Small repair shops need to push bearings, bushes and pins in and out of hubs and housings, and to straighten bent shafts. Many have no compressed air or three-phase supply where the work is done. They need a floor-standing hydraulic shop press that one person works by hand.

The work ranges from thin plates to long shafts and gearbox housings, so the working height must be adjustable. Pressure must hold while the user looks at the work, and come off under control. The tool must then draw back by itself. A user who keeps pumping must not be able to overload the press.

The press stands in an unheated, sometimes damp workshop, among oil and grit. It does about 20 pressings a day, few of them at full force. It is fixed to a concrete floor with M12 anchors. It is delivered by van and set up by two people.

| Need | Target or limit |
|---|---|
| Yearly volume | 2,000 |
| Rated force | 30 t class (294 kN) |
| Highest force the user can reach | 330 kN |
| Powered travel | at least 130 mm |
| Work height | thin plate to 750 mm, every height reachable |
| Clear width for work | at least 450 mm |
| Hand force at rated load | at most 400 N |
| Advance per pump stroke | at least 0.3 mm |
| Strength | no permanent bending at rated force |
| Floor area under the feet | at most 850 x 850 mm |
| Height | at most 1,850 mm |
| Mass | at most 115 kg |
| Factory cost | at most 450 US dollars |

The designer's answer:

**What 30 tonnes does to the press**

1. **Load cases.** The rated force is 294 kN. It must be carried with the work at the middle of the bed, which bends the bed most, and with the bed at any height. Two more cases come from the user: pumping on after the ram reaches its end, and 400 N on the handle when the pump bottoms.

2. **A closed frame.** A C-frame gives better access, but with 450 mm of work width its column stands at least 225 mm from the load: 294 kN x 0.225 m = 66 kN·m of bending. In an H-frame each upright carries 147 kN of tension. The pull runs about 11 mm off the section's centre, which is only 1.6 kN·m. The C-frame would open under that bending and tilt the tool, and a column stiff enough to prevent it costs mass.

3. **The whole jack travels.** A cylinder fixed under the header would need a separate pump with its own oil tank, and a high-pressure hose. An upright bottle jack holds pump, oil and ram in one unit, which suits the cost limit. Its saddle bears on the header. The jack body goes down on a sprung carriage and pushes a nose onto the work. The pump handle therefore moves down with it.

**Reaching every height**

4. **Hole pitch below stroke.** The bed rests on two pins, with seven holes at 145 mm pitch. The ram travels 152 mm, so neighbouring positions overlap by 7 mm. The opening above the support plates is 867 mm on the lowest hole and 142 mm on the sixth. A screw in the ram adds 30 mm without pumping. To move the bed, one person takes off the plates and shifts it an end at a time; it then weighs about 23 kg, and the handling has to be tried. The lowest support face (289 mm up), opening, nose, jack and header add up to 1,650 mm.

**A frame from stock channel**

5. **Uprights.** Hot-rolled S355 channel, 100 x 55 x 10, needs only sawing, milling and drilling; a welded box would cost more. Each flange takes 73.5 kN from a 25 mm pin: 73,500 / (25 x 10) = 294 MPa, against a yield of 355. A 6 mm wall would see 490 MPa. Tension and bending together give 250 to 275 MPa through the holes.

6. **Bed.** Two 130 x 55 x 10 channels span 598 mm between pins. The moment is 147 kN x 299 mm = 44 kN·m on 156 cm³, or 281 MPa. Two 25.4 mm plates with V notches support the work. With 147 kN at the middle of the 102 mm bed gap, a plate sees about 520 MPa at its notch, so it is wear steel of 450 HB.

7. **Bed pins.** Shear is 73,500 / 491 mm² = 150 MPa. If the bed flange bears only at its web, the 11 mm lever adds about 530 MPa of bending, so the pins are 42CrMo4, quenched and tempered.

8. **Header.** Two 108 x 44 x 7 channels alone would see 388 MPa beside the thrust plate. Doublers of 12.7 mm, 400 mm long, bring that to 235 MPa. At the ends of the thrust plate they may reach about 410 MPa, where S355 would yield, so they are S460. A 19 mm bridge carries the load across the gap above the saddle. The welded header has 1.2 mm of play over the uprights, and eight M16 bolts of class 10.9 hold it.

**A jack that one arm can pump**

9. **Bore and pressure.** A 75 mm bore needs 294,200 / 4,418 = 66.6 MPa. A 60 mm bore would need 104 MPa. The cylinder is 42CrMo4, 90 mm outside.

10. **Plunger.** With the hand 20 mm from its end, the 584 mm handle gives a lever of about 17. A 10 mm plunger takes 5,227 N, so the hand gives about 300 N, before friction. A 12 mm plunger would need over 430 N. An 8 mm one would advance only 0.27 mm a stroke; 10 mm gives 23.9 x (10/75)² = 0.42 mm.

11. **Too much pumping.** A spring-loaded needle opens at 70 MPa, which is 309 kN. At full stroke the piston stops against the top nut, whose M80 x 2 thread then sees about 143 MPa of shear. With 400 N on it when the pump bottoms, the handle sees 400 x 486 / 673 = 289 MPa at the socket's mouth, against a yield of 750.

12. **Release.** A screw holds a 6 mm ball on its seat. Notches in the end of the pump handle turn it, so no extra tool is needed.

**Getting the jack back up**

13. **Springs and carriage.** Two close-wound springs pull 208 N each with the ram home: 416 N against about 196 N of hanging weight. They are 38 mm across. At 30 mm, the same wire and coils would be 2.3 times as stiff and overload the wire. Bent hooks, on springs of 50 coils, would see an estimated 1,310 MPa with ram and screw run out. That is about three quarters of the wire's strength, and a snapped hook would whip at head height. So the springs end on screwed-in plugs, which hold 3.5 coils each. Of 66 coils, 59 stretch: the pull stays below 551 N, and the wire sees about 620 MPa of shear, just over a third of its strength. They hang from inside the header, which makes room for their length. The nose butts under the top wall of the carriage tube, so the pressing force only squeezes that wall and doesn't bend the tube; 2.5 mm is enough.

**Making it at 2,000 a year**

- Uprights, header and bed beams: sawn from channel and drilled. The M16 holes sit 19 mm from the inside of the upright's web, for a ring spanner.
- Plates, braces, feet and tie: cut by laser or plasma; feet, tie and braces are bent on a brake.
- Header and carriage: MIG welded, then powder coated against damp.
- Jack base: sand cast in ductile iron with 2° draft, then machined. Its oilways are straight, so they can be drilled and plugged.
- Shell: spun from 1.9 mm sheet, with a 19 mm shoulder radius.
- Cylinder, ram, nut, screws, spring plugs and plunger: turned; the cylinder is honed, the ram and plunger stem ground.
- Bought: balls, seals, fasteners, clips, spring pins and plugs.

**Putting it together**

1. Fit balls, plugs, release screw and overload valve to the jack base.
2. Screw in the cylinder and pump body with their seals.
3. Insert the ram, put on the shell and clamp it with the top nut.
4. Insert the plunger; fit link and socket with their pins. Fill, bleed, and set the overload valve.
5. Bolt the uprights to tie and feet; add the braces.
6. Insert the bed pins, rest the beams on them and bolt them together over their spacers.
7. Screw the springs onto the carriage's plugs, and the upper plugs into the springs. Lower the carriage onto blocks, stand the jack on it and screw it down from below.
8. Bolt on the header and draw the springs up to it with their long bolts.
9. Lay on the support plates and insert the handle.

**Check against the brief**

| Target | Verdict |
|---|---|
| 2,000 a year | not shown: the processes suit it, but machine hours and suppliers' capacity have to be worked out |
| 294 kN | met at 66.6 MPa |
| At most 330 kN | not yet shown: the valve is set to 309 kN; its scatter and the pressure rise while pumping must stay within the other 21 kN, and have to be measured |
| Travel 130 mm | met: 152 mm |
| Work height to 750 mm | met: 0 to 867 mm |
| Width 450 mm | met: 540 mm |
| Hand force 400 N | met by calculation: about 300 N; friction to be tested |
| Advance 0.3 mm | met: 0.42 mm |
| No permanent bending | **missed:** the bed flange may yield over a pin; the doublers hold by the sum, 410 MPa against a yield of 460; load test to follow |
| Feet 850 x 850 mm | met: 760 x 730 mm; the fitted handle reaches about 180 mm further forward |
| Height 1,850 mm | met: 1,650 mm |
| Mass 115 kg | **missed: 137 kg** |
| Cost 450 dollars | not costed; stock channel, the self-contained jack and bought standard parts serve it; a priced parts list must settle it before release |
| M12 anchors | met: 13.5 mm holes |
| Self-return | to be tested: 220 N is left for seal drag, estimated at 100 to 200 N |
| Pressure holds, comes off under control | to be tested |
| Van delivery, set up by two people | to be tested; the frame unbolts into lighter parts |
| Damp, 20 pressings a day | to be tested; fatigue at the header's welds, from the pressings at full force, is still to be calculated |

The trade-offs, and what must change before release:

- The mass is the price of 10 mm walls in S355. The nominal margin to yield is 1.1 to 1.5. To save about 25 kg, uprights and bed beams must be bent from 6 mm S700MC, with a yield of 700 MPa; price, extra flex and the final mass, with new pins and stiffeners, have to be worked out. This steel takes no bend tighter than about 12 mm inside, so the beams' corners, 18 mm round outside, would load the pins at a lever of 22 mm, with about 1,050 MPa of bending against a yield of 750: the pins must be thicker too, and the uprights' holes and the tie laid out anew around the bends.
- Local stress is higher. The doublers may reach about 410 MPa at the ends of the thrust plate, against a yield of 460, and the bed flange may yield where it sits on a pin. Both need a load test. Before that, the bed beams must get stiffeners over the pins. These have to be sized together with the pins: a stiffer flange can bear further out, and beyond a lever of about 15 mm the pins themselves would yield.
- On the top hole the support plates would stand 3 mm above the nose's tip. That hole serves only the bare bed, with 22 mm of opening.
- Work just too tall for one position leaves 7 mm of push on the next, or 37 mm with the screw run out. Longer pushes need packing.
- Full travel takes about 360 pump strokes.

**Too heavy, and overstressed in the bed**

Two changes are not in the model that follows, and both hold up its release: the stiffeners for strength, and the thinner channels, with thicker pins, for mass.

design.py (build123d, millimetres) builds the pieces and their assembly, and ends with product, the parts list, where each made piece names the folder of its shop programs. Its other words: bodies: what moves as one, the first standing still; joins: how the copies of a body hold; joints: a tree, each at 0 in the pose drawn; after: joints that move first; holds_by: the pair that keeps a setting, or hand, or load; loose: taken away before the rest moves; stops: copies that meet at the end of a range; loops: pins that close a linkage; couples: gears, screws, belts and cables; springs: their two ends; order: each copy with the way it comes from, and how far; show: about six seconds of the product at work; comes_out: pulls right out; slack: loose by nature, but captive; yearly: how many are made in a year; spec: the ratings, loads, sizes and flows of such a product. Part 1 of 2:

FILE: design.py
"""Hydraulic shop press, 30 t: a bolted H-frame with a bottle jack on a spring-hung carriage."""
from math import acos, asin, atan2, copysign, cos, degrees, hypot, radians, sin, sqrt, tan

from build123d import *


# Stock plate; every square bend has an inside radius of one thickness
SLAB, PLATE, STRIP, SHEET = 7.94, 6.35, 4.76, 3.42
M10_HOLE, M14_HOLE, M16_HOLE = 11, 15.5, 17.5

# Uprights, header and bed are hot-rolled channels; their flanges are parallel and don't taper to a thin toe
# Uprights: 250 to 275 MPa through the holes at 30 t
HEIGHT, WIDTH = 1650, 650
POST_DEPTH, POST_FLANGE, POST_T = 100, 55, 10
HOLE_INSET, PIN_HOLE = 26, 26
PIN_LEVELS = [122 + 145 * k for k in range(7)]
WEB_SLOTS, SLOT_LENGTH, SLOT_WIDTH = (524, 1158), 370, 18
HOLE_X = WIDTH / 2 - HOLE_INSET

# Header: 240 MPa beside the thrust plate at 30 t
HEADER_DEPTH, HEADER_FLANGE, HEADER_T, HEADER_BOLT_PITCH, BEAM_CORNER = 108, 44, 7, 52, 10
HEADER_BOLT_INSET = 29  # a ring spanner fits between nut and web
HEADER_PLAY = 1.2  # welded and coated, it slips over the uprights
HEADER_BOTTOM, HEADER_Z = HEIGHT - HEADER_DEPTH, HEIGHT - HEADER_DEPTH / 2
THRUST_LENGTH, THRUST_WIDTH, THRUST_T = 190, 180, 19.05
RING_D, RING_WALL, RING_H = 65, 7.5, 12
DOUBLER_LENGTH, DOUBLER_T = 400, 12.7  # a bridge over the saddle leads the load into two doublers
HEADER_GAP = POST_DEPTH + HEADER_PLAY - 2 * DOUBLER_T
HANGER_WIDTH, HANGER_Z = 25, HEIGHT - 18  # the heads of the spring bolts stay below the header's top

# Bed: 281 MPa with all 30 t at the middle
BED_DEPTH, BED_FLANGE, BED_T, BED_GAP, BED_BOLT_X = 130, 55, 10, 102, 256
SPACER_D, SPACER_WALL = 24, 4.5  # they guide the bed between the uprights, with 2 mm of play a side
PIN_D, PIN_LENGTH, PIN_CHAMFER = 25, 270, 2
PIN_Z = PIN_LEVELS[5] - (PIN_HOLE - PIN_D) / 2
BED_Z = PIN_Z + PIN_D / 2 + BED_DEPTH / 2
ARBOR_WIDTH, ARBOR_LENGTH, ARBOR_T, ARBOR_NOTCH, ARBOR_GAP = 95, 200, 25.4, 28, 58

# Feet, braces and tie
FOOT_LENGTH, FOOT_LEG, FOOT_CORNER, FOOT_ROUND, FOOT_ROUND_RUN = 730, 55, 10, 75, 68
ANCHOR_HOLE, ANCHOR_Y, ANCHOR_INSET = 13.5, 348, 33  # M12 floor anchors
WEB_BOLT_Y, FOOT_BOLT_Z, BRACE_TOP_Z, BRACE_FOOT_Y = 26, 32, 312, 227
BRACE_WIDTH, BRACE_RAMP, BRACE_BEND_R = 24, 260, 20
BRACE_SPAN = hypot(BRACE_FOOT_Y - WEB_BOLT_Y, BRACE_TOP_Z - FOOT_BOLT_Z)
TIE_LENGTH, TIE_WIDTH, TIE_TAB, TIE_Z = WIDTH - 2 * POST_T, 74, 35, 11

# Carriage
BEAM_LENGTH, BEAM_WIDTH, BEAM_H, BEAM_WALL, BEAM_R = 534, 101.6, 50.8, 2.5, 6
GUIDE_LENGTH, GUIDE_H, GUIDE_X = 42, 46, 273
NOSE_D, NOSE_LENGTH, NOSE_CHAMFER = 45, 124, 1
PIP_D, PIP_H, NOSE_PLAY = 10, 5, 0.5  # the nose butts under the tube's top wall; its pip passes through and centres the jack
JACK_SCREW, JACK_SCREW_HOLE, JACK_SCREWS = 8, 9, [(50, -28), (-50, 28)]  # they hold the jack down from inside the tube
ACCESS_HOLE = 20  # the screw heads lie inside the tube
SPRING_X, SPRING_D, SPRING_WIRE, SPRING_COILS, SPRING_TENSION = 182, 38, 4.5, 66, 120  # close wound, with 120 N of initial tension
SPRING_PLUG_H, SPRING_BARE, SPRING_BOLT = 18, 2, 70  # a plug holds 3.5 coils; the long bolt reaches the upper one while the spring is closed
SPRING_SCREWS = [(SPRING_X, 0), (-SPRING_X, 0)]

# Jack; heights count from the underside of its base
JACK_H, BORE, STROKE = 243, 75, 152
JACK_Z = HEADER_BOTTOM - THRUST_T - JACK_H
FLANGE_WIDTH, FLANGE_LENGTH, FLANGE_T, FLANGE_R, DRAFT, CAST_R = 112, 164, 8, 14, 2, 3
BASE_D, BASE_H = 137, 42
PUMP_X, BOSS_WIDTH, BOSS_R = 86, 44, 16
VALVE_X, VALVE_Z, VALVE_BOSS_WIDTH, VALVE_FACE = -10, 13, 28, FLANGE_LENGTH / 2
RIB_ANGLE, RIB_T, RIB_REACH, RIB_H = 58, 7, 90, 27
LUG_WIDTH, LUG_END, LUG_R, LUG_FLOOR, LUG_ROOT = 24, 49, 5, 13, 23
SHELL_ID, SHELL_T, SHELL_TOP, SHELL_R, SHELL_HOLE = 122, 1.9, 205, 19, 80.5
NUT_FLANGE_D, NUT_FLANGE_TOP, NUT_AF, NUT_TOP = 89, 212, 68, 222
SADDLE_D, SADDLE_H = 48, 20
TOMMY_D, TOMMY_Z, TOMMY_DEPTH, TOMMY_HOLES = 5, 4.5, 7, 6  # a pin in these turns the saddle, below the locator ring
STUD_Z, STUD_D, STUD_LENGTH, STUD_HEAD_D, STUD_HEAD_H = 177, 8, 6.5, 12, 2
PILOT_D, PILOT_LENGTH, PILOT_HOLE = 5.8, 5, 6  # the stud passes through the shell and is welded from inside
BAIL_WIRE, BAIL_EYE_R, BAIL_WRAP, BAIL_REACH, BAIL_CORNER = 6, 7.25, 270, 100, 25

# Inside the jack
FLOOR_Z, CYLINDER_D, CYLINDER_PITCH, CYLINDER_THREAD = 20, 90, 2, 24
# The cylinder's foot seals on its side, by an O-ring 82 x 2 with backing ring, so a strap wrench and threadlocker set it
FOOT_SEAL_D, FOOT_SEAL_H, WELL_D, WELL_H, WELL_LEAD_IN = 82, 4, 85.1, 6, 0.8
PISTON_H, PISTON_PAD_D, PISTON_PAD_H, PISTON_LIP_D, SPIGOT_D, SPIGOT_H = 18, 50, 1, 72, 38, 15
PISTON_GROOVE_D, PISTON_GROOVE_Z, PISTON_GROOVE_W, CUP_H, BACKING_T = 65, 3, 8, 6, 1.4  # U-cup 65 x 75 x 6 with backing ring
RAM_D, RAM_BORE, RAM_HOLLOW_D, RAM_THREAD_LENGTH, RAM_PLAY, RUNNING_PLAY = 56, 33, 37.5, 45, 0.2, 0.1
SCREW_D, SCREW_PITCH, EXTENSION, SCREW_NECK_D, SCREW_NECK = 36, 3, 30, 31.6, 6
STOP_THREAD, STOP_TAP_DRILL, STOP_TAP_DEPTH, STOP_DRILL_DEPTH, STOP_WASHER = 12, 10.2, 20, 24, (37, 13, 3)  # it ends the extension
NUT_THREAD, NUT_PITCH = 80, 2  # the top nut ends the stroke, and bears the full load until the overload valve lifts
NUT_GROOVE_D, NUT_GROOVE_Z, NUT_GROOVE_W = 60.2, 20, 3.15  # O-ring 55 x 2.5, lightly squeezed for little drag
# The top nut clamps the shell's lip on the cylinder's end, metal to metal; that sets the squeeze of the gasket under its foot
NUT_GASKET_T, GASKET_T, GASKET_SQUEEZE, GASKET_WIDTH = 0.91, 3, 0.6, 4.2
RECESS_D, RECESS_WIDTH, RECESS_Z = 126.4, 5, 36  # the gasket's groove
VENT_D, FILLER_D, FILLER_Z = 2, 8, 181  # the vent frees the room above the piston
GALLERY_D, GALLERY_Y, GALLERY_Z, SUCTION_X, DELIVERY_Y, OUTLET_X = 6, 6, 8, 52, -4, 37.5
PORT_D, BALL_D, POCKET_D, POCKET_DEPTH, FLUTE_W, FLUTE_DEPTH, RETURN_Y, DRAIN_Y = 4, 6, 8, 6.5, 4.8, 5.5, 49, 34
RELEASE_SEAT_Y, RELEASE_THREAD, RELEASE_PITCH, RELEASE_BORE, RELEASE_BORE_DEPTH, RELEASE_LEAD_IN_D = 47, 10, 1, 12, 15, 15
RELIEF_SEAT_D, RELIEF_FLOOR_Y, RELIEF_BORE, RELIEF_THREAD, RELIEF_LIFT = 1.8, 45, 12, 14, 1.5  # set to lift at 70 MPa
# The valve's seat is screwed in on a copper ring, and coined by a blow on the needle
SEAT_THREAD, SEAT_PITCH, SEAT_SHANK, SEAT_NECK_D, SEAT_NECK, SEAT_FLANGE_H, SEAT_AF, SEAT_H, SEAT_SEAL = 8, 1, 8, 6.6, 1.6, 1, 8, 3.5, (11.5, 8.2, 1)
RELIEF_SCREW_LENGTH, SPOT_FACE_D, SPOT_FACE_DEPTH, CAP_SEAL = 25, 23, 2.5, (20, 14.2, 1.5)
RELIEF_SPRING_D, RELIEF_WIRE, RELIEF_COILS, RELIEF_FREE, RELIEF_SPRING_LENGTH = 11.4, 2, 4, 19.6, 16
NEEDLE_D, NEEDLE_POINT, NEEDLE_COLLAR_D, NEEDLE_COLLAR_Z, NEEDLE_COLLAR_H = 6.5, 60, 11, 4.5, 1.5
RELIEF_W, RELIEF_DEPTH, UNDERCUT_W, UNDERCUT, CHAMFER = 3.15, 1.3, 2.5, 0.6, 1  # thread reliefs and edge breaks
NUT_Z = FLOOR_Z + PISTON_H + STROKE
SHELL_Z = RECESS_Z + GASKET_T - GASKET_SQUEEZE
NUT_SEAT_Z = SHELL_TOP + NUT_GASKET_T
RAM_LENGTH = JACK_H - SADDLE_H - FLOOR_Z - PISTON_H
SCREW_LENGTH = RAM_THREAD_LENGTH + EXTENSION
NEEDLE_LENGTH = NEEDLE_COLLAR_Z + NEEDLE_COLLAR_H + RELIEF_SPRING_LENGTH - RELIEF_LIFT

# Pump and lever
PUMP_D, PUMP_TOP, PUMP_FLANGE_D, PUMP_FLANGE_H, PUMP_AF, PUMP_HEX_H = 27, 78, 33, 4, 24, 14
PUMP_THREAD, PUMP_PITCH, PUMP_THREAD_LENGTH, PUMP_NOSE_D, PUMP_Z = 22, 1.5, 14, 19.5, 20.5
PUMP_SEAL_D, SEAL_DEPTH = 27.2, 1.55  # O-ring 23 x 2
LEAD_ANGLE, MOUTH_DEPTH, MOUTH_R, MOUTH_BLEND_R = 15, 3, 0.5, 2  # the plunger's O-ring goes in oiled, over this lead-in (ISO 3601-2)
REAMER_LEAD = 1.5  # a cone at the bore's lower end starts the reamer and leaves no burr beside the inlet ball
PLUNGER_D, PLUNGER_PLAY, PLUNGER_Z = 10, 0.05, 23
PLUNGER_GROOVE_D, PLUNGER_GROOVE_Z, PLUNGER_GROOVE_W = 6.7, 4, 4.15  # O-ring 6.5 x 2 with backing ring
HEAD_D, COLLAR_H, PIVOT_Z, PIVOT_D = 18, 5, 102, 8
LINK_T, LINK_WIDTH, LINK_Y, LINK_Z, FORK_GAP, HORN_R, HORN_REACH = SLAB, 18, 34, 24, 8.8, 4, 15
CRANK, HANDLE_DOWN, HANDLE_UP = 32, 13, 32  # the link stands within 5 degrees of the plunger's line
SOCKET_D, SOCKET_WALL, SOCKET_FRONT, SOCKET_BACK, SOCKET_RISE = 30, 3.5, 38, 50, 30
SOCKET_PIN_Z = 8  # a spring pin across the socket stops the handle
CHEEK_R, CHEEK_FRONT = 10, 26
HANDLE_D, HANDLE_WALL, HANDLE_LENGTH, NOTCH_WIDTH, NOTCH_DEPTH, HANDLE_CHAMFER = 22, 2.5, 584, 4.8, 7, 0.5
RELEASE_TIP_D, RELEASE_TIP, RELEASE_NECK_D, RELEASE_NECK_Z, RELEASE_LAND_Z, RELEASE_LENGTH = 6, 4.5, 8.4, 15, 17, 41
RELEASE_GROOVE_D, RELEASE_GROOVE_Z, RELEASE_GROOVE_W = 9.6, 19, 2  # O-ring 9.5 x 1.5
CROSS_PIN_D, CROSS_PIN_LENGTH, CROSS_PIN_Z = 4, 24, 36  # the handle's notches turn it
HANDLE_END = SOCKET_BACK - SOCKET_PIN_Z - CROSS_PIN_D / 2
FORK_WIDTH = FORK_GAP + 2 * STRIP
LINK_SPAN = hypot(LINK_Y - CRANK * cos(radians(HANDLE_DOWN)), PIVOT_Z + CRANK * sin(radians(HANDLE_DOWN)) - LINK_Z)
PLUG_FACE = PUMP_X + BOSS_WIDTH / 2
POINT = tan(radians(59))  # a 118 degree drill's radius over the length of its point
SEAT_DROP = (POCKET_D - PORT_D) / 2 / POINT - sqrt(BALL_D**2 - PORT_D**2) / 2  # ball centre beyond the pocket's rim

UP = (Align.CENTER, Align.CENTER, Align.MIN)
DOWN = (Align.CENTER, Align.CENTER, Align.MAX)
STANDING = (Align.CENTER, Align.MIN)


def link_lean(handle_angle):
    """Degrees by which the link leans toward the plunger."""
    return degrees(asin((LINK_Y - CRANK * cos(radians(handle_angle))) / LINK_SPAN))


def channel(depth, flange, t):
    """Section of a bent channel: its back on the X axis, its flanges toward +Y."""
    with BuildSketch() as section:
        with Locations((0, flange)):
            RectangleRounded(depth, 2 * flange, 2 * t)
            RectangleRounded(depth - 2 * t, 2 * (flange - t), t, mode=Mode.SUBTRACT)
            Rectangle(depth, flange, align=STANDING, mode=Mode.SUBTRACT)
    return section.sketch


def rolled_channel(depth, flange, t):
    """Section of a hot-rolled channel, lying the same way."""
    with BuildSketch() as section:
        Rectangle(depth, flange, align=STANDING)
        with Locations((0, t)):
            Rectangle(depth - 2 * t, flange, align=STANDING, mode=Mode.SUBTRACT)
    return section.sketch


def turned(*outline):
    """The solid that an outline of (diameter, z) corners sweeps about Z."""
    with BuildPart() as body:
        with BuildSketch(Plane.XZ):
            Polygon(*[(d / 2, z) for d, z in outline], align=None)
        revolve(axis=Axis.Z)
    return body.part


def ring(outside, inside, length, z=0):
    return turned((inside, z), (outside, z), (outside, z + length), (inside, z + length))


def drilled(at, along, d, depth):
    """The room that a twist drill leaves, at full diameter to depth."""
    return Plane(at, z_dir=along) * turned((0, -1), (d, -1), (d, depth), (0, depth + d / 2 / POINT))


def rim(part, end):
    """The outer edge of the lowest (0) or highest (-1) face."""
    return part.faces().sort_by(Axis.Z)[end].outer_wire().edges()


# ---- Frame


def make_upright():
    with BuildPart() as upright:
        with BuildSketch(Plane.YZ):
            add(rolled_channel(POST_DEPTH, POST_FLANGE, POST_T))
        extrude(amount=HEIGHT)
        with BuildSketch():
            with Locations([(z, 0) for z in WEB_SLOTS]):
                SlotOverall(SLOT_LENGTH, SLOT_WIDTH)
            with Locations([(z, y) for z in (FOOT_BOLT_Z, BRACE_TOP_Z) for y in (-WEB_BOLT_Y, WEB_BOLT_Y)]):
                Circle(M10_HOLE / 2)
        extrude(amount=POST_T, mode=Mode.SUBTRACT)
        with BuildSketch(Plane.XZ):
            with Locations([(z, HOLE_INSET) for z in PIN_LEVELS]):
                Circle(PIN_HOLE / 2)
            with Locations((HEADER_Z, HEADER_BOLT_INSET)), GridLocations(HEADER_BOLT_PITCH, 0, 2, 1):
                Circle(M16_HOLE / 2)
        extrude(amount=POST_DEPTH, both=True, mode=Mode.SUBTRACT)
    return upright.part


def cross_beam(depth, flange, t, hole, bolts):
    with BuildPart() as beam:
        with BuildSketch(Plane.YZ):
            add(rolled_channel(depth, flange, t))
        extrude(amount=WIDTH / 2, both=True)
        fillet(beam.edges().filter_by(Axis.Y).group_by(Axis.Z)[-1], BEAM_CORNER)
        with Locations(bolts):
            Hole(hole / 2)
    return beam.part


HEADER_BOLTS = [(x * (WIDTH / 2 - HEADER_BOLT_INSET), y * HEADER_BOLT_PITCH / 2) for x in (-1, 1) for y in (-1, 1)]
BED_BOLTS = [(-BED_BOLT_X, 0), (BED_BOLT_X, 0)]


def make_header_beam():
    return cross_beam(HEADER_DEPTH, HEADER_FLANGE, HEADER_T, M16_HOLE, HEADER_BOLTS)


def make_bed_beam():
    return cross_beam(BED_DEPTH, BED_FLANGE, BED_T, M14_HOLE, BED_BOLTS)


def make_header_doubler():
    return Box(DOUBLER_LENGTH, HEADER_DEPTH, DOUBLER_T, align=UP)


def make_header_bridge():
    return Box(HEADER_GAP, HEADER_DEPTH, THRUST_T, align=UP)


def make_spring_hanger():
    with BuildPart() as hanger:
        Box(HANGER_WIDTH, HEADER_GAP, PLATE, align=UP)
        Hole(JACK_SCREW_HOLE / 2)
    return hanger.part


def make_thrust_plate():
    with BuildPart() as plate:
        with BuildSketch():
            RectangleRounded(THRUST_LENGTH, THRUST_WIDTH, 3)
        extrude(amount=THRUST_T)
    return plate.part


def tube(d, wall, length):
    with BuildPart() as piece:
        with BuildSketch():
            Circle(d / 2)
            Circle(d / 2 - wall, mode=Mode.SUBTRACT)
        extrude(amount=length)
    return piece.part


def make_locator_ring():
    return tube(RING_D, RING_WALL, RING_H)


def make_bed_spacer():
    return tube(SPACER_D, SPACER_WALL, BED_GAP)


def make_bed_pin():
    with BuildPart() as pin:
        Cylinder(PIN_D / 2, PIN_LENGTH, align=UP)
        chamfer(pin.edges().filter_by(GeomType.CIRCLE), PIN_CHAMFER)
    return pin.part


def make_arbor_plate():
    with BuildPart() as plate:
        with BuildSketch() as outline:
            Rectangle(ARBOR_WIDTH, ARBOR_LENGTH, align=(Align.MIN, Align.CENTER))
            RegularPolygon(ARBOR_NOTCH, 4, mode=Mode.SUBTRACT)
            fillet(outline.vertices(), 3)
        extrude(amount=ARBOR_T)
    return plate.part


FOOT_BOLTS = [(y, FOOT_BOLT_Z) for y in (-BRACE_FOOT_Y, -WEB_BOLT_Y, WEB_BOLT_Y, BRACE_FOOT_Y)]


def foot_side():
    """Outline of the foot's standing leg, with its rounded ends and bolt holes."""
    with BuildSketch() as side:
        with Locations((0, FOOT_LEG - FOOT_ROUND)):
            SlotCenterToCenter(FOOT_LENGTH - 2 * FOOT_ROUND_RUN, 2 * FOOT_ROUND)
        Rectangle(FOOT_LENGTH, FOOT_LEG, align=STANDING, mode=Mode.INTERSECT)
        with Locations(FOOT_BOLTS):
            Circle(M10_HOLE / 2, mode=Mode.SUBTRACT)
    return side.sketch


def make_foot():
    with BuildPart() as foot:
        with BuildSketch(Plane.YZ) as angle:
            Polygon((0, 0), (FOOT_LEG, 0), (FOOT_LEG, STRIP), (STRIP, STRIP), (STRIP, FOOT_LEG), (0, FOOT_LEG), align=None)
            fillet(angle.vertices().sort_by_distance((STRIP, STRIP))[0], STRIP)
            fillet(angle.vertices().sort_by_distance((0, 0))[0], 2 * STRIP)
        extrude(amount=FOOT_LENGTH / 2, both=True)
        with BuildSketch(Plane.XZ):
            add(foot_side())
        extrude(amount=FOOT_LEG + 1, both=True, mode=Mode.INTERSECT)
        fillet(foot.edges().filter_by(Axis.Z).group_by(Axis.Y)[-1], FOOT_CORNER)
        with Locations((-ANCHOR_Y, ANCHOR_INSET), (ANCHOR_Y, ANCHOR_INSET)):
            Hole(ANCHOR_HOLE / 2)
    return foot.part


def brace_outline():
    with BuildSketch() as outline:
        SlotCenterToCenter(BRACE_SPAN, BRACE_WIDTH)
        with GridLocations(BRACE_SPAN, 0, 2, 1):
            Circle(M10_HOLE / 2, mode=Mode.SUBTRACT)
    return outline.sketch


def make_brace():
    """A long, shallow joggle carries the lower end over the foot's leg."""
    with BuildPart() as brace:
        with BuildSketch(Plane.XZ) as edge:
            end, knee = BRACE_SPAN, BRACE_RAMP / 2
            Polygon((-end, 0), (-knee, 0), (knee, STRIP), (end, STRIP), (end, 2 * STRIP), (knee, 2 * STRIP), (-knee, STRIP), (-end, STRIP), align=None)
            fillet(edge.vertices().filter_by_position(Axis.X, -knee, knee), BRACE_BEND_R)
        extrude(amount=BRACE_WIDTH, both=True)
        with BuildSketch():
            add(brace_outline())
        extrude(amount=3 * STRIP, both=True, mode=Mode.INTERSECT)
    return brace.part


def make_tie():
    with BuildPart() as tie:
        with BuildSketch(Plane.XZ):
            add(channel(TIE_LENGTH, TIE_TAB, SHEET))
        extrude(amount=TIE_WIDTH / 2, both=True)
        with BuildSketch(Plane.YZ), Locations((0, FOOT_BOLT_Z - TIE_Z)), GridLocations(2 * WEB_BOLT_Y, 0, 2, 1):
            Circle(M10_HOLE / 2)
        extrude(amount=TIE_LENGTH, both=True, mode=Mode.SUBTRACT)
    return tie.part


# ---- Carriage


# Holes as (place, diameter in the top wall, diameter in the bottom wall)
BEAM_HOLES = [((0, 0), PIP_D + NOSE_PLAY, NOSE_D + NOSE_PLAY), *[(place, JACK_SCREW_HOLE, ACCESS_HOLE) for place in JACK_SCREWS + SPRING_SCREWS]]

def make_carriage_beam():
    with BuildPart() as beam:
        with BuildSketch(Plane.YZ):
            RectangleRounded(BEAM_WIDTH, BEAM_H, BEAM_R)
            offset(amount=-BEAM_WALL, mode=Mode.SUBTRACT)
        extrude(amount=BEAM_LENGTH / 2, both=True)
        for place, above, below in BEAM_HOLES:
            with Locations(place):
                Hole(above / 2)
                Cylinder(below / 2, BEAM_H, align=DOWN, mode=Mode.SUBTRACT)
    return beam.part


def make_guide_plate():
    with BuildPart() as guide:
        with BuildSketch():
            RectangleRounded(GUIDE_LENGTH, GUIDE_H, 2)
        extrude(amount=PLATE)
    return guide.part


def make_nose():
    with BuildPart() as nose:
        Cylinder(NOSE_D / 2, NOSE_LENGTH - BEAM_WALL, align=UP)
        Cylinder(PIP_D / 2, NOSE_LENGTH + PIP_H, align=UP)
        chamfer(rim(nose, 0) + rim(nose, -1), NOSE_CHAMFER)
    return nose.part


def make_spring_plug():
    """The spring's end coils screw onto its spiral groove, which is drawn plain."""
    with BuildPart() as plug:
        Cylinder(SPRING_D / 2 - SPRING_WIRE, SPRING_PLUG_H, align=UP)
        chamfer(plug.edges().filter_by(GeomType.CIRCLE), CHAMFER)
        Hole(JACK_SCREW / 2)
    return plug.part


SPRING_BOTTOM = JACK_Z + SPRING_BARE
SPRING_TOP = HANGER_Z - SPRING_BARE
SPRING_LENGTH = SPRING_TOP - SPRING_BOTTOM


def make_return_spring():
    return tube(SPRING_D, SPRING_WIRE, SPRING_LENGTH)


# ---- Jack


def base_casting():
    with BuildPart() as casting:
        with BuildSketch() as plan:  # ring, pump boss and link lug
            Circle(BASE_D / 2)
            with Locations((PUMP_X - BOSS_WIDTH / 2, 0)):
                RectangleRounded(2 * BOSS_WIDTH, BOSS_WIDTH, BOSS_R)
            with Locations((PUMP_X, LUG_END / 2)):
                RectangleRounded(LUG_WIDTH, LUG_END, LUG_R)
            fillet([v for v in plan.vertices() if abs(abs(v.Y) - BOSS_WIDTH / 2) < 2 and abs(v.X - PUMP_X) > LUG_WIDTH / 2 - 1], CAST_R)
        body = extrude(amount=BASE_H, taper=DRAFT)
        with BuildPart():  # release valve boss in front; overload valve boss behind
            with BuildSketch(), Locations((VALVE_X, 0)):
                Rectangle(VALVE_BOSS_WIDTH, FLANGE_LENGTH + 20)
            boss = extrude(amount=2 * VALVE_Z + 1, taper=DRAFT)
            fillet(boss.edges().filter_by(Axis.Y).group_by(Axis.Z)[-1], VALVE_BOSS_WIDTH / 2 - 2)
        fillet(casting.edges(Select.NEW).filter_by_position(Axis.Z, 1, BASE_H), CAST_R)
        Cylinder(FLANGE_LENGTH, FLANGE_T, align=UP)  # the flange is filleted all round, then trimmed
        fillet(casting.faces().filter_by(Plane.XY).sort_by_distance((FLANGE_LENGTH, 0, BASE_H))[0].inner_wires()[0].edges(), CAST_R - 0.5)
        with BuildSketch():
            RectangleRounded(FLANGE_WIDTH, FLANGE_LENGTH, FLANGE_R)
        extrude(amount=BASE_H, taper=DRAFT, mode=Mode.INTERSECT)
        add(body)
        for angle in (RIB_ANGLE, -RIB_ANGLE):
            with BuildSketch(Plane.XY.offset(FLANGE_T)):
                RectangleRounded(2 * RIB_REACH, RIB_T, 2, rotation=angle)
            with BuildSketch(Plane.XY.offset(RIB_H)):
                RectangleRounded(BASE_D + 2, RIB_T - 2, 2, rotation=angle)
            loft()
            fillet(casting.edges(Select.NEW), CAST_R - 1)
    return casting.part


X, Y, Z = Vector(1, 0, 0), Vector(0, 1, 0), Vector(0, 0, 1)
# Oilways as (mouth, direction, diameter, depth)
CHECK_VALVES = [(PUMP_X, GALLERY_Y), (OUTLET_X, -GALLERY_Y)]  # inlet under the pump body's end, outlet under the cylinder's
FLUTES = [(x, y, y - copysign(POCKET_D / 2, y)) for x, y in CHECK_VALVES]  # they lead the oil past the lifted balls
TOP_OILWAYS = [
    *[((x, y, FLOOR_Z), -Z, POCKET_D, POCKET_DEPTH) for x, y in CHECK_VALVES],
    *[((x, y, FLOOR_Z), -Z, PORT_D, FLOOR_Z - GALLERY_Z) for x, y in [*CHECK_VALVES, (PUMP_X, DELIVERY_Y)]],
    ((SUCTION_X, GALLERY_Y, BASE_H), -Z, PORT_D, BASE_H - GALLERY_Z),
    *[((VALVE_X, y, BASE_H), -Z, PORT_D, BASE_H - VALVE_Z) for y in (-RETURN_Y, RETURN_Y)],
    *[((VALVE_X, y, FLOOR_Z), -Z, PORT_D, FLOOR_Z - VALVE_Z + 2) for y in (-DRAIN_Y, DRAIN_Y)],
]
RELEASE_MOUTH, RELIEF_MOUTH = Vector(VALVE_X, -VALVE_FACE, VALVE_Z), Vector(VALVE_X, VALVE_FACE, VALVE_Z)
PLUG_MOUTHS = [Vector(PLUG_FACE, y, GALLERY_Z) for y in (GALLERY_Y, -GALLERY_Y)]
SIDE_OILWAYS = [
    (RELEASE_MOUTH, Y, POCKET_D, VALVE_FACE - RELEASE_SEAT_Y),
    (RELEASE_MOUTH, Y, PORT_D, VALVE_FACE - DRAIN_Y),
    (PLUG_MOUTHS[0], -X, GALLERY_D, PLUG_FACE - SUCTION_X + 2),
    (PLUG_MOUTHS[1], -X, GALLERY_D, PLUG_FACE - OUTLET_X + 2),
]
# Tapped holes as (mouth, direction, thread, pitch, depth at which the thread starts, at which it ends, drill depth)
PLUG_THREAD, RELIEF_BORE_DEPTH = 8, VALVE_FACE - RELIEF_FLOOR_Y
BASE_THREADS = [
    (RELEASE_MOUTH, Y, RELEASE_THREAD, RELEASE_PITCH, RELEASE_BORE_DEPTH, 28, 30),
    (RELIEF_MOUTH, -Y, RELIEF_THREAD, 2, SPOT_FACE_DEPTH, 19, 23),
    (RELIEF_MOUTH, -Y, SEAT_THREAD, SEAT_PITCH, RELIEF_BORE_DEPTH, 45.5, 47.5),
    *[(mouth, -X, PLUG_THREAD, 1, 0, 11, 13) for mouth in PLUG_MOUTHS],
    *[(Vector(place), Z, JACK_SCREW, 1.25, 0, 18, 22) for place in JACK_SCREWS],
]
PIP_SOCKET = ((0, 0, 0), Z, PIP_D + NOSE_PLAY, PIP_H + 1)
WELL_TOP = FLOOR_Z + WELL_H
PUMP_TAP_DEPTH = PUMP_THREAD_LENGTH + 2.5
FORK_SLOTS = [(PUMP_X + s * (FORK_WIDTH + FORK_GAP) / 2, LUG_ROOT + abs(s) * FORK_GAP / 2) for s in (-1, 0, 1)]


def make_jack_base():
    with BuildPart() as base:
        add(base_casting())
        add(turned((0, FLOOR_Z), (WELL_D, FLOOR_Z), (WELL_D, WELL_TOP - WELL_LEAD_IN), (WELL_D + 2 * WELL_LEAD_IN, WELL_TOP), (CYLINDER_D, WELL_TOP),
                   (CYLINDER_D, BASE_H), (0, BASE_H)), mode=Mode.SUBTRACT)
        add(ring(CYLINDER_D + UNDERCUT, WELL_D, RELIEF_W, WELL_TOP), mode=Mode.SUBTRACT)
        add(ring(RECESS_D, RECESS_D - 2 * RECESS_WIDTH, BASE_H, RECESS_Z), mode=Mode.SUBTRACT)
        with Locations((PUMP_X, 0, BASE_H)):
            for d, depth in ((PUMP_SEAL_D, SEAL_DEPTH), (PUMP_THREAD, PUMP_TAP_DEPTH), (PUMP_THREAD - PUMP_PITCH, BASE_H - FLOOR_Z)):
                Cylinder(d / 2, depth, align=DOWN, mode=Mode.SUBTRACT)
        with BuildSketch(Plane.XY.offset(FLOOR_Z)), Locations([(x, (y + end) / 2) for x, y, end in FLUTES]):
            SlotCenterToCenter(POCKET_D / 2, FLUTE_W, rotation=90)
        extrude(amount=-FLUTE_DEPTH, mode=Mode.SUBTRACT)
        with BuildSketch(Plane.XY.offset(LUG_FLOOR)):  # the fork for the link: a slot and two flanks
            with Locations([(x, root + LUG_END / 2) for x, root in FORK_SLOTS]):
                SlotCenterToCenter(LUG_END, FORK_GAP, rotation=90)
        extrude(amount=BASE_H, mode=Mode.SUBTRACT)
        with BuildSketch(Plane.YZ.offset(PUMP_X)), Locations((LINK_Y, LINK_Z)):
            Circle(PIVOT_D / 2)
        extrude(amount=LUG_WIDTH / 2, both=True, mode=Mode.SUBTRACT)
        with Locations(at(RELIEF_MOUTH, Y)):
            Cylinder(SPOT_FACE_D / 2, SPOT_FACE_DEPTH, align=DOWN, mode=Mode.SUBTRACT)
            Cylinder(RELIEF_BORE / 2, RELIEF_BORE_DEPTH, align=DOWN, mode=Mode.SUBTRACT)
        add(at(RELEASE_MOUTH, Y) * turned((0, 0), (RELEASE_LEAD_IN_D, 0), (0, RELEASE_LEAD_IN_D / 2)), mode=Mode.SUBTRACT)
        add([drilled(*hole) for hole in [*TOP_OILWAYS, *SIDE_OILWAYS, (RELEASE_MOUTH, Y, RELEASE_BORE, RELEASE_BORE_DEPTH), PIP_SOCKET]], mode=Mode.SUBTRACT)
        add([drilled(mouth, way, d - pitch, depth) for mouth, way, d, pitch, _, _, depth in BASE_THREADS], mode=Mode.SUBTRACT)
        add([at(mouth, way) * turned((0, 0), (d, 0), (d, tapped), (0, tapped)) for mouth, way, d, _, _, tapped, _ in BASE_THREADS], mode=Mode.SUBTRACT)
    return base.part


CYLINDER_LENGTH = SHELL_TOP - SHELL_T - FLOOR_Z
CYLINDER_FOOT_H, CYLINDER_THREAD_Z = WELL_H + RELIEF_W - CHAMFER, NUT_Z - FLOOR_Z
VENT_Z, LEAD_IN = CYLINDER_THREAD_Z - UNDERCUT_W / 2, 2


def make_cylinder():
    relief, relief_z, land = NUT_THREAD + UNDERCUT, CYLINDER_THREAD_Z - UNDERCUT_W, WELL_D - RUNNING_PLAY
    with BuildPart() as cylinder:
        add(turned((BORE, 0), (FOOT_SEAL_D - CHAMFER, 0), (FOOT_SEAL_D, CHAMFER / 2), (FOOT_SEAL_D, FOOT_SEAL_H), (land, FOOT_SEAL_H), (land, CYLINDER_FOOT_H),
                   (CYLINDER_D - 2 * CHAMFER, CYLINDER_FOOT_H), (CYLINDER_D, CYLINDER_FOOT_H + CHAMFER), (CYLINDER_D, CYLINDER_LENGTH),
                   (NUT_THREAD, CYLINDER_LENGTH), (NUT_THREAD, CYLINDER_THREAD_Z), (relief, CYLINDER_THREAD_Z), (relief, relief_z),
                   (BORE + 1.5, relief_z), (BORE, relief_z - LEAD_IN)))
        chamfer(rim(cylinder, -1), CHAMFER)
        with Locations(Plane.XZ.shift_origin((0, 0, VENT_Z))):
            Cylinder(VENT_D / 2, CYLINDER_D, align=DOWN, mode=Mode.SUBTRACT)
    return cylinder.part


def make_shell():
    with BuildPart() as shell:
        with BuildSketch(Plane.XZ) as wall:
            for inset, mode in ((0, Mode.ADD), (SHELL_T, Mode.SUBTRACT)):
                RectangleRounded(SHELL_ID + 2 * (SHELL_T - inset), 2 * (SHELL_TOP - SHELL_Z - inset), SHELL_R - inset, mode=mode)
            with Locations((SHELL_HOLE / 2, 0)):
                Rectangle(SHELL_ID, SHELL_TOP, align=Align.MIN, mode=Mode.INTERSECT)
        revolve(axis=Axis.Z)
        with Locations(Plane.XZ.shift_origin((0, 0, FILLER_Z - SHELL_Z))):
            Cylinder(FILLER_D / 2, SHELL_ID, align=DOWN, mode=Mode.SUBTRACT)
        with Locations(Plane.YZ.shift_origin((0, 0, STUD_Z - SHELL_Z))):
            Hole(PILOT_HOLE / 2)
    return shell.part


SHELL_GASKET_ID = RECESS_D - 0.4 - 2 * GASKET_WIDTH


def make_shell_gasket():
    return tube(SHELL_GASKET_ID + 2 * GASKET_WIDTH, GASKET_WIDTH, GASKET_T)


def make_nut_gasket():
    return tube(SHELL_HOLE + 2 * GASKET_WIDTH, GASKET_WIDTH, NUT_GASKET_T)


NUT_SEAT, NUT_HEX_Z, NUT_H, NUT_CROWN_D = NUT_SEAT_Z - NUT_Z, NUT_FLANGE_TOP - NUT_Z, NUT_TOP - NUT_Z, NUT_AF + 8


def make_top_nut():
    with BuildPart() as nut:
        add(turned((RAM_D + 1, 0), (NUT_THREAD - 2 * CHAMFER, 0), (NUT_THREAD, CHAMFER),
                   (NUT_THREAD, NUT_SEAT), (NUT_FLANGE_D, NUT_SEAT), (NUT_FLANGE_D, NUT_HEX_Z - 3), (NUT_FLANGE_D - 6, NUT_HEX_Z),
                   (NUT_CROWN_D, NUT_HEX_Z), (NUT_CROWN_D, NUT_H - 2), (NUT_AF - 1, NUT_H), (RAM_D + 2 * CHAMFER, NUT_H), (RAM_D, NUT_H - CHAMFER), (RAM_D, 0.5)))
        add(ring(NUT_THREAD, NUT_THREAD - 2 * RELIEF_DEPTH, RELIEF_W, NUT_SEAT - RELIEF_W), mode=Mode.SUBTRACT)
        add(ring(NUT_GROOVE_D, RAM_D, NUT_GROOVE_W, NUT_GROOVE_Z), mode=Mode.SUBTRACT)
        with BuildSketch(Plane.XY.offset(NUT_HEX_Z)):
            Circle(NUT_FLANGE_D / 2)
            RegularPolygon(NUT_AF / 2, 6, major_radius=False, mode=Mode.SUBTRACT)
        extrude(amount=NUT_H, mode=Mode.SUBTRACT)
    return nut.part


def make_ram():
    """Air gets in and out of its hollow along the thread, which is drawn plain"""
    with BuildPart() as ram:
        Cylinder((RAM_D - RAM_PLAY) / 2, RAM_LENGTH, align=UP)
        chamfer(rim(ram, -1), CHAMFER)
        Cylinder(SPIGOT_D / 2, SPIGOT_H + 2, align=UP, mode=Mode.SUBTRACT)
        Cylinder(RAM_HOLLOW_D / 2, RAM_LENGTH - RAM_THREAD_LENGTH, align=UP, mode=Mode.SUBTRACT)
        Hole(SCREW_D / 2)
    return ram.part


PRESS_FIT = 0.08


def make_piston():
    d, spigot, top = BORE - RUNNING_PLAY, SPIGOT_D + PRESS_FIT, PISTON_H + SPIGOT_H
    with BuildPart() as piston:
        add(turned((0, 0), (PISTON_PAD_D, 0), (PISTON_PAD_D, PISTON_PAD_H), (PISTON_LIP_D - 2 * CHAMFER, PISTON_PAD_H),
                   (PISTON_LIP_D, PISTON_PAD_H + CHAMFER), (PISTON_LIP_D, PISTON_GROOVE_Z), (d, PISTON_GROOVE_Z), (d, PISTON_H),
                   (spigot, PISTON_H), (spigot, top - 2), (spigot - 2, top), (0, top)))
        add(ring(BORE, PISTON_GROOVE_D, PISTON_GROOVE_W, PISTON_GROOVE_Z), mode=Mode.SUBTRACT)
    return piston.part


SADDLE_HOLES = [(place.position + Z * TOMMY_Z, -place.position.normalized(), TOMMY_D, TOMMY_DEPTH) for place in PolarLocations(SADDLE_D / 2, TOMMY_HOLES)]


def make_extension_screw():
    with BuildPart() as screw:
        Cylinder(SADDLE_D / 2, SADDLE_H, align=UP)
        Cylinder(SCREW_D / 2, SCREW_LENGTH, align=DOWN)
        chamfer(rim(screw, 0) + rim(screw, -1), 2 * CHAMFER)
        add(ring(SCREW_D, SCREW_NECK_D, SCREW_NECK, -SCREW_NECK), mode=Mode.SUBTRACT)
        add(drilled((0, 0, -SCREW_LENGTH), Z, STOP_TAP_DRILL, STOP_DRILL_DEPTH), mode=Mode.SUBTRACT)
        with Locations((0, 0, -SCREW_LENGTH)):
            Cylinder(STOP_THREAD / 2, STOP_TAP_DEPTH, align=UP, mode=Mode.SUBTRACT)
        add([drilled(*hole) for hole in SADDLE_HOLES], mode=Mode.SUBTRACT)
    return screw.part


MOUTH_D, REAMER_LEAD_D = [PLUNGER_D + 2 * depth * tan(radians(LEAD_ANGLE)) for depth in (MOUTH_DEPTH, REAMER_LEAD)]


def make_pump_body():
    nose, top = PUMP_Z - BASE_H, PUMP_TOP - BASE_H
    outline = [(REAMER_LEAD_D, nose), (PUMP_NOSE_D, nose), (PUMP_NOSE_D, -PUMP_THREAD_LENGTH), (PUMP_THREAD, CHAMFER - PUMP_THREAD_LENGTH), (PUMP_THREAD, 0),
               (PUMP_FLANGE_D, 0), (PUMP_FLANGE_D, PUMP_FLANGE_H), (PUMP_D, PUMP_FLANGE_H), (PUMP_D, top - CHAMFER), (PUMP_D - 2 * CHAMFER, top),
               (MOUTH_D, top), (PLUNGER_D, top - MOUTH_DEPTH), (PLUNGER_D, nose + REAMER_LEAD)]
    with BuildPart() as pump:
        with BuildSketch(Plane.XZ) as wall:
            Polygon(*[(d / 2, z) for d, z in outline], align=None)
            fillet(wall.vertices().sort_by_distance((MOUTH_D / 2, top))[0], MOUTH_R)
            fillet(wall.vertices().sort_by_distance((PLUNGER_D / 2, top - MOUTH_DEPTH))[0], MOUTH_BLEND_R)
        revolve(axis=Axis.Z)
        add(ring(PUMP_THREAD, PUMP_THREAD - 2 * RELIEF_DEPTH, RELIEF_W, -RELIEF_W), mode=Mode.SUBTRACT)
        with BuildSketch(Plane.XY.offset(top)):
            Circle(PUMP_D)
            RegularPolygon(PUMP_AF / 2, 6, major_radius=False, mode=Mode.SUBTRACT)
        extrude(amount=-PUMP_HEX_H, mode=Mode.SUBTRACT)
    return pump.part


PLUNGER_STEM, PLUNGER_EYE = PUMP_TOP - PLUNGER_Z, PIVOT_Z - PLUNGER_Z
PLUNGER_LENGTH = PLUNGER_EYE + HEAD_D / 2


def make_plunger():
    with BuildPart() as plunger:
        Cylinder((PLUNGER_D - PLUNGER_PLAY) / 2, PLUNGER_STEM, align=UP)
        with Locations((0, 0, PLUNGER_STEM)):
            Cylinder(HEAD_D / 2, PLUNGER_LENGTH - PLUNGER_STEM, align=UP)
        chamfer(rim(plunger, 0), CHAMFER / 2)
        chamfer(rim(plunger, -1), CHAMFER)
        add(ring(PLUNGER_D, PLUNGER_GROOVE_D, PLUNGER_GROOVE_W, PLUNGER_GROOVE_Z), mode=Mode.SUBTRACT)
        with Locations((0, 0, PLUNGER_STEM + COLLAR_H)), GridLocations(LINK_T + HEAD_D, 0, 2, 1):
            Box(HEAD_D, HEAD_D, PLUNGER_LENGTH, align=UP, mode=Mode.SUBTRACT)
        with Locations(Plane.YZ.shift_origin((0, 0, PLUNGER_EYE))):
            Hole(PIVOT_D / 2)
    return plunger.part


def make_link():
    """Its horn meets the socket tube at the top of the handle's stroke."""
    head = Vector(0, LINK_SPAN)
    horn = Vector(HORN_REACH, SOCKET_RISE - SOCKET_D / 2 - HORN_R).rotate(Axis.Z, -HANDLE_UP - link_lean(HANDLE_UP))
    flank = degrees(acos((LINK_WIDTH / 2 - HORN_R) / horn.length))
    over, under = [horn.normalized().rotate(Axis.Z, angle) for angle in (flank, -flank)]
    with BuildPart() as link:
        with BuildSketch() as outline:
            with Locations(head / 2):
                SlotCenterToCenter(LINK_SPAN, LINK_WIDTH, rotation=90)
            with Locations(head + horn):
                Circle(HORN_R)
            Polygon(head + under * LINK_WIDTH / 2, head + horn + under * HORN_R, head + horn + over * HORN_R, head + over * LINK_WIDTH / 2, align=None)
            fillet(outline.vertices().sort_by_distance(head + (LINK_WIDTH / 2, -LINK_WIDTH / 2))[0], HORN_R)
        extrude(amount=LINK_T)
        with Locations((0, 0), head):
            Hole(PIVOT_D / 2)
    return link.part

CLIP_Z, CLIP_GROOVE_D, CLIP_GROOVE_W, PIVOT_HEAD_D, PIVOT_END = FORK_WIDTH + 0.5, 6, 0.8, 12, 2.5  # DIN 6799 6


def make_pivot_pin():
    with BuildPart() as pin:
        Cylinder(PIVOT_HEAD_D / 2, PIVOT_END, align=DOWN)
        Cylinder((PIVOT_D - RUNNING_PLAY) / 2, CLIP_Z + PIVOT_END, align=UP)
        add(ring(PIVOT_D, CLIP_GROOVE_D, CLIP_GROOVE_W, CLIP_Z), mode=Mode.SUBTRACT)
    return pin.part


CHEEK_H = SOCKET_RISE - sqrt(SOCKET_D**2 - FORK_GAP**2) / 2


def make_socket_cheek():
    with BuildPart() as cheek:
        with BuildSketch() as outline:
            Polygon((-CHEEK_R, -CHEEK_R), (CRANK + CHEEK_R, -CHEEK_R), (CRANK + CHEEK_R, CHEEK_H), (-CHEEK_FRONT, CHEEK_H), (-CHEEK_FRONT, CHEEK_H - 6), align=None)
            fillet(outline.vertices().group_by(Axis.Y)[0], CHEEK_R - 1)
        extrude(amount=STRIP)
        with Locations((0, 0), (CRANK, 0)):
            Hole(PIVOT_D / 2)
    return cheek.part

def make_socket_tube():
    with BuildPart() as socket:
        add(tube(SOCKET_D, SOCKET_WALL, SOCKET_FRONT + SOCKET_BACK))
        with Locations(Plane.YZ.shift_origin((0, 0, SOCKET_PIN_Z))):
            Hole(CROSS_PIN_D / 2)
    return socket.part


def make_handle():
    with BuildPart() as handle:
        add(tube(HANDLE_D, HANDLE_WALL, HANDLE_LENGTH))
        chamfer(handle.faces().sort_by(Axis.Z)[-1].inner_wires()[0].edges(), HANDLE_CHAMFER)
        with BuildSketch(Plane.XZ):  # notches for the release screw's cross pin
            SlotOverall(2 * NOTCH_DEPTH, NOTCH_WIDTH, rotation=90)
        extrude(amount=HANDLE_D, both=True, mode=Mode.SUBTRACT)
    return handle.part


def make_release_screw():
    land = RELEASE_BORE - RUNNING_PLAY
    with BuildPart() as screw:
        add(turned((0, 0), (RELEASE_TIP_D, 0), (RELEASE_TIP_D, RELEASE_TIP), (RELEASE_THREAD - 2 * CHAMFER, RELEASE_TIP), (RELEASE_THREAD, RELEASE_TIP + CHAMFER),
                   (RELEASE_THREAD, RELEASE_LAND_Z), (land, RELEASE_LAND_Z), (land, RELEASE_LENGTH), (0, RELEASE_LENGTH)))
        add(ring(RELEASE_THREAD, RELEASE_NECK_D, RELEASE_LAND_Z - RELEASE_NECK_Z, RELEASE_NECK_Z), mode=Mode.SUBTRACT)
        add(ring(RELEASE_BORE, RELEASE_GROOVE_D, RELEASE_GROOVE_W, RELEASE_GROOVE_Z), mode=Mode.SUBTRACT)
        with Locations(Plane.YZ.shift_origin((0, 0, CROSS_PIN_Z))):
            Hole(CROSS_PIN_D / 2)
    return screw.part


NEEDLE_TAPER, NEEDLE_TIP_D = 2 * tan(radians(NEEDLE_POINT / 2)), 0.8


def make_overload_needle():
    tip, collar, back = NEEDLE_TIP_D / NEEDLE_TAPER, NEEDLE_COLLAR_Z, NEEDLE_COLLAR_Z + NEEDLE_COLLAR_H
    return turned((0, tip), (NEEDLE_TIP_D, tip), (collar * NEEDLE_TAPER, collar), (NEEDLE_COLLAR_D, collar), (NEEDLE_COLLAR_D, back),
                  (NEEDLE_D, back), (NEEDLE_D, NEEDLE_LENGTH), (0, NEEDLE_LENGTH))


def make_overload_seat():
    with BuildPart() as seat:
        Cylinder(SEAT_SEAL[0] / 2, SEAT_FLANGE_H, align=UP)
        Cylinder(SEAT_THREAD / 2, SEAT_SHANK, align=DOWN)
        chamfer(rim(seat, 0), CHAMFER / 2)
        add(ring(SEAT_THREAD, SEAT_NECK_D, SEAT_NECK, -SEAT_NECK), mode=Mode.SUBTRACT)
        with BuildSketch():
            RegularPolygon(SEAT_AF / 2, 6, major_radius=False)
        extrude(amount=SEAT_H)
        Hole(RELIEF_SEAT_D / 2)
    return seat.part


def make_overload_spring():
    return tube(RELIEF_SPRING_D, RELIEF_WIRE, RELIEF_SPRING_LENGTH)


def make_bail_stud():
    with BuildPart() as stud:
        Cylinder(PILOT_D / 2, PILOT_LENGTH, align=DOWN)
        Cylinder(STUD_D / 2, STUD_LENGTH, align=UP)
        with Locations((0, 0, STUD_LENGTH)):
            Cylinder(STUD_HEAD_D / 2, STUD_HEAD_H, align=UP)
    return stud.part


SHELL_D = SHELL_ID + 2 * SHELL_T
BAIL_X = (SHELL_D + STUD_LENGTH) / 2


def make_bail():
    """The jack's carrying handle; its eyes lie about the X axis."""
    with BuildPart() as bail:
        with BuildLine() as path:
            FilletPolyline((-BAIL_X, 0, BAIL_EYE_R), (-BAIL_X, BAIL_REACH, BAIL_EYE_R), (BAIL_X, BAIL_REACH, BAIL_EYE_R), (BAIL_X, 0, BAIL_EYE_R), radius=BAIL_CORNER)
            for x in (-BAIL_X, BAIL_X):
                add(Edge.make_circle(BAIL_EYE_R, Plane.YZ.offset(x), 90, 90 + BAIL_WRAP))
        wire = path.wire()
        with BuildSketch(Plane(wire @ 0, z_dir=wire % 0)):
            Circle(BAIL_WIRE / 2)
        sweep(path=wire)
    return bail.part


# ---- Bought parts


def hexagon(flats, height):
    with BuildPart() as blank:
        with BuildSketch():
            RegularPolygon(flats / 2, 6, major_radius=False)
        extrude(amount=height)
        bevel = flats / 16
        add(turned((0, 0), (flats, 0), (1.2 * flats, 1.3 * bevel), (1.2 * flats, height - 1.3 * bevel), (flats, height), (0, height)), mode=Mode.INTERSECT)
    return blank.part


# thread: across flats, head, nut, washer (outside, bore, thickness), spring washer (outside, bore, thickness)
FASTENERS = {10: (16, 6.4, 8.4, (20, 10.5, 2), (18.1, 10.2, 2.2)),
             14: (21, 8.8, 12.8, (28, 15, 2.5), (24.1, 14.2, 3)), 16: (24, 10, 14.8, (30, 17, 3), (27.4, 16.2, 3.5))}


def make_bolt(d, length, head=None):
    with BuildPart() as bolt:
        add(hexagon(*(head or FASTENERS[d][:2])))
        Cylinder(d / 2, length, align=DOWN)
        chamfer(rim(bolt, 0), 0.6)
    return bolt.part


def make_nut(d):
    with BuildPart() as nut:
        add(hexagon(FASTENERS[d][0], FASTENERS[d][2]))
        Hole(d / 2)
    return nut.part


def make_washer(d):
    return ring(*FASTENERS[d][3])


def make_spring_washer(d):
    return ring(*FASTENERS[d][4])  # pressed flat, without its slit


def make_split_ring(outside, inside, thickness, gap):
    with BuildPart() as split:
        add(ring(outside, inside, thickness))
        Box(outside, gap, thickness, align=(Align.MIN, Align.CENTER, Align.MIN), mode=Mode.SUBTRACT)
    return split.part


def make_backing_ring(outside, inside):
    """Its ends overlap in a scarf, so no gap opens when the bore swells."""
    with BuildPart() as backing:
        add(ring(outside, inside, BACKING_T))
        with Locations(Pos(0, 0, BACKING_T / 2) * Rot(60, 0, 0)):
            Box(outside, 0.1, 4 * BACKING_T, align=(Align.MIN, Align.CENTER, Align.CENTER), mode=Mode.SUBTRACT)
    return backing.part


def make_u_cup(outside, inside, height, flare=0.3, heel=0.2):
    """Its thin lips point down, toward the oil. Only their edges press, so it drags little once the pressure is off."""
    middle, root = (outside + inside) / 2, height / 3
    return turned((inside + heel, height), (outside - heel, height), (outside - heel, root), (outside + flare, 0.5), (outside - 1.5, 0), (middle + 1.5, height / 2),
                  (middle - 1.5, height / 2), (inside + 1.5, 0), (inside - flare, 0.5), (inside + heel, root))


def make_spring_pin(length):
    return make_split_ring(CROSS_PIN_D, 2.4, length, 0.4)


def make_socket_screw(d, length, key):
    with BuildPart() as screw:
        Cylinder(d / 2, length, align=DOWN)
        chamfer(rim(screw, 0), 0.6)
        with BuildSketch():
            RegularPolygon(key / 2, 6, major_radius=False)
        extrude(amount=-0.39 * length, mode=Mode.SUBTRACT)
    return screw.part


def make_cap_screw(d, length, head, key):
    with BuildPart() as screw:
        Cylinder(d / 2, length, align=DOWN)
        Cylinder(head / 2, d, align=UP)
        chamfer(rim(screw, 0) + rim(screw, -1), 0.6)
        with BuildSketch(Plane.XY.offset(d)):
            RegularPolygon(key / 2, 6, major_radius=False)
        extrude(amount=-d / 2, mode=Mode.SUBTRACT)
    return screw.part


def make_o_ring(bore, cord):
    return Torus((bore + cord) / 2, cord / 2)


def make_cap_nut(d):
    with BuildPart() as nut:
        add(hexagon(FASTENERS[d][0], 0.8 * d))
        dome = 0.475 * FASTENERS[d][0]
        Cylinder(dome, 2 * d - dome, align=UP)
        with Locations((0, 0, 2 * d - dome)):
            Sphere(dome)
        Cylinder(d / 2, 1.2 * d, align=UP, mode=Mode.SUBTRACT)
    return nut.part


def make_filler_plug():
    d = FILLER_D + 1
    return turned((0, 3), (10, 3), (14, 1.5), (14, 0), (d, 0), (d, -SHELL_T - 0.3), (d + 1.4, -SHELL_T - 0.3), (d - 2, -6), (0, -6))


def at(origin, z_dir, x_dir=None):
    return Location(Plane(origin, x_dir=x_dir, z_dir=z_dir))


def both(*places):
    """Each place, and its twin half a turn about the press's axis."""
    return [Rot(0, 0, turn) * place for turn in (0, 180) for place in places]


def bolt_stack(d, joints):
    """Places of washers, bolts, spring washers and nuts, for joints given as (outer face, grip)."""
    backs = [face * Pos(0, 0, -grip) * Rot(180, 0, 0) for face, grip in joints]
    return ([face for face, _ in joints], [face * Pos(0, 0, FASTENERS[d][3][2]) for face, _ in joints],
            backs, [back * Pos(0, 0, FASTENERS[d][4][2]) for back in backs])


BALL_Z = FLOOR_Z - POCKET_DEPTH - SEAT_DROP
RELEASE_BALL_Y = -RELEASE_SEAT_Y + SEAT_DROP
NEEDLE_Y = RELIEF_FLOOR_Y + SEAT_SEAL[2] + SEAT_H - RELIEF_SEAT_D / NEEDLE_TAPER
RELIEF_SPRING_Y = NEEDLE_Y + NEEDLE_COLLAR_Z + NEEDLE_COLLAR_H
RELIEF_SCREW_Y = RELIEF_SPRING_Y + RELIEF_SPRING_LENGTH
BAIL_DROP = degrees(atan2(BAIL_EYE_R, BAIL_REACH)) + 90 - degrees(asin((SHELL_D + BAIL_WIRE) / 2 / hypot(BAIL_REACH, BAIL_EYE_R)))

jack = Pos(0, 0, JACK_Z)
lever = jack * Pos(PUMP_X, 0, PIVOT_Z) * Rot(HANDLE_DOWN, 0, 0)
link_foot = jack * Pos(PUMP_X, LINK_Y, LINK_Z) * Rot(link_lean(HANDLE_DOWN), 0, 0)
release = jack * at((VALVE_X, RELEASE_BALL_Y - BALL_D / 2, VALVE_Z), -Y, X)

if __name__ == "__main__":
    header_beams = both(at((0, -(POST_DEPTH + HEADER_PLAY) / 2, HEADER_Z), -Y, X))
    bed_beams = both(at((0, -BED_GAP / 2, BED_Z), -Y, X))
    side = WIDTH / 2
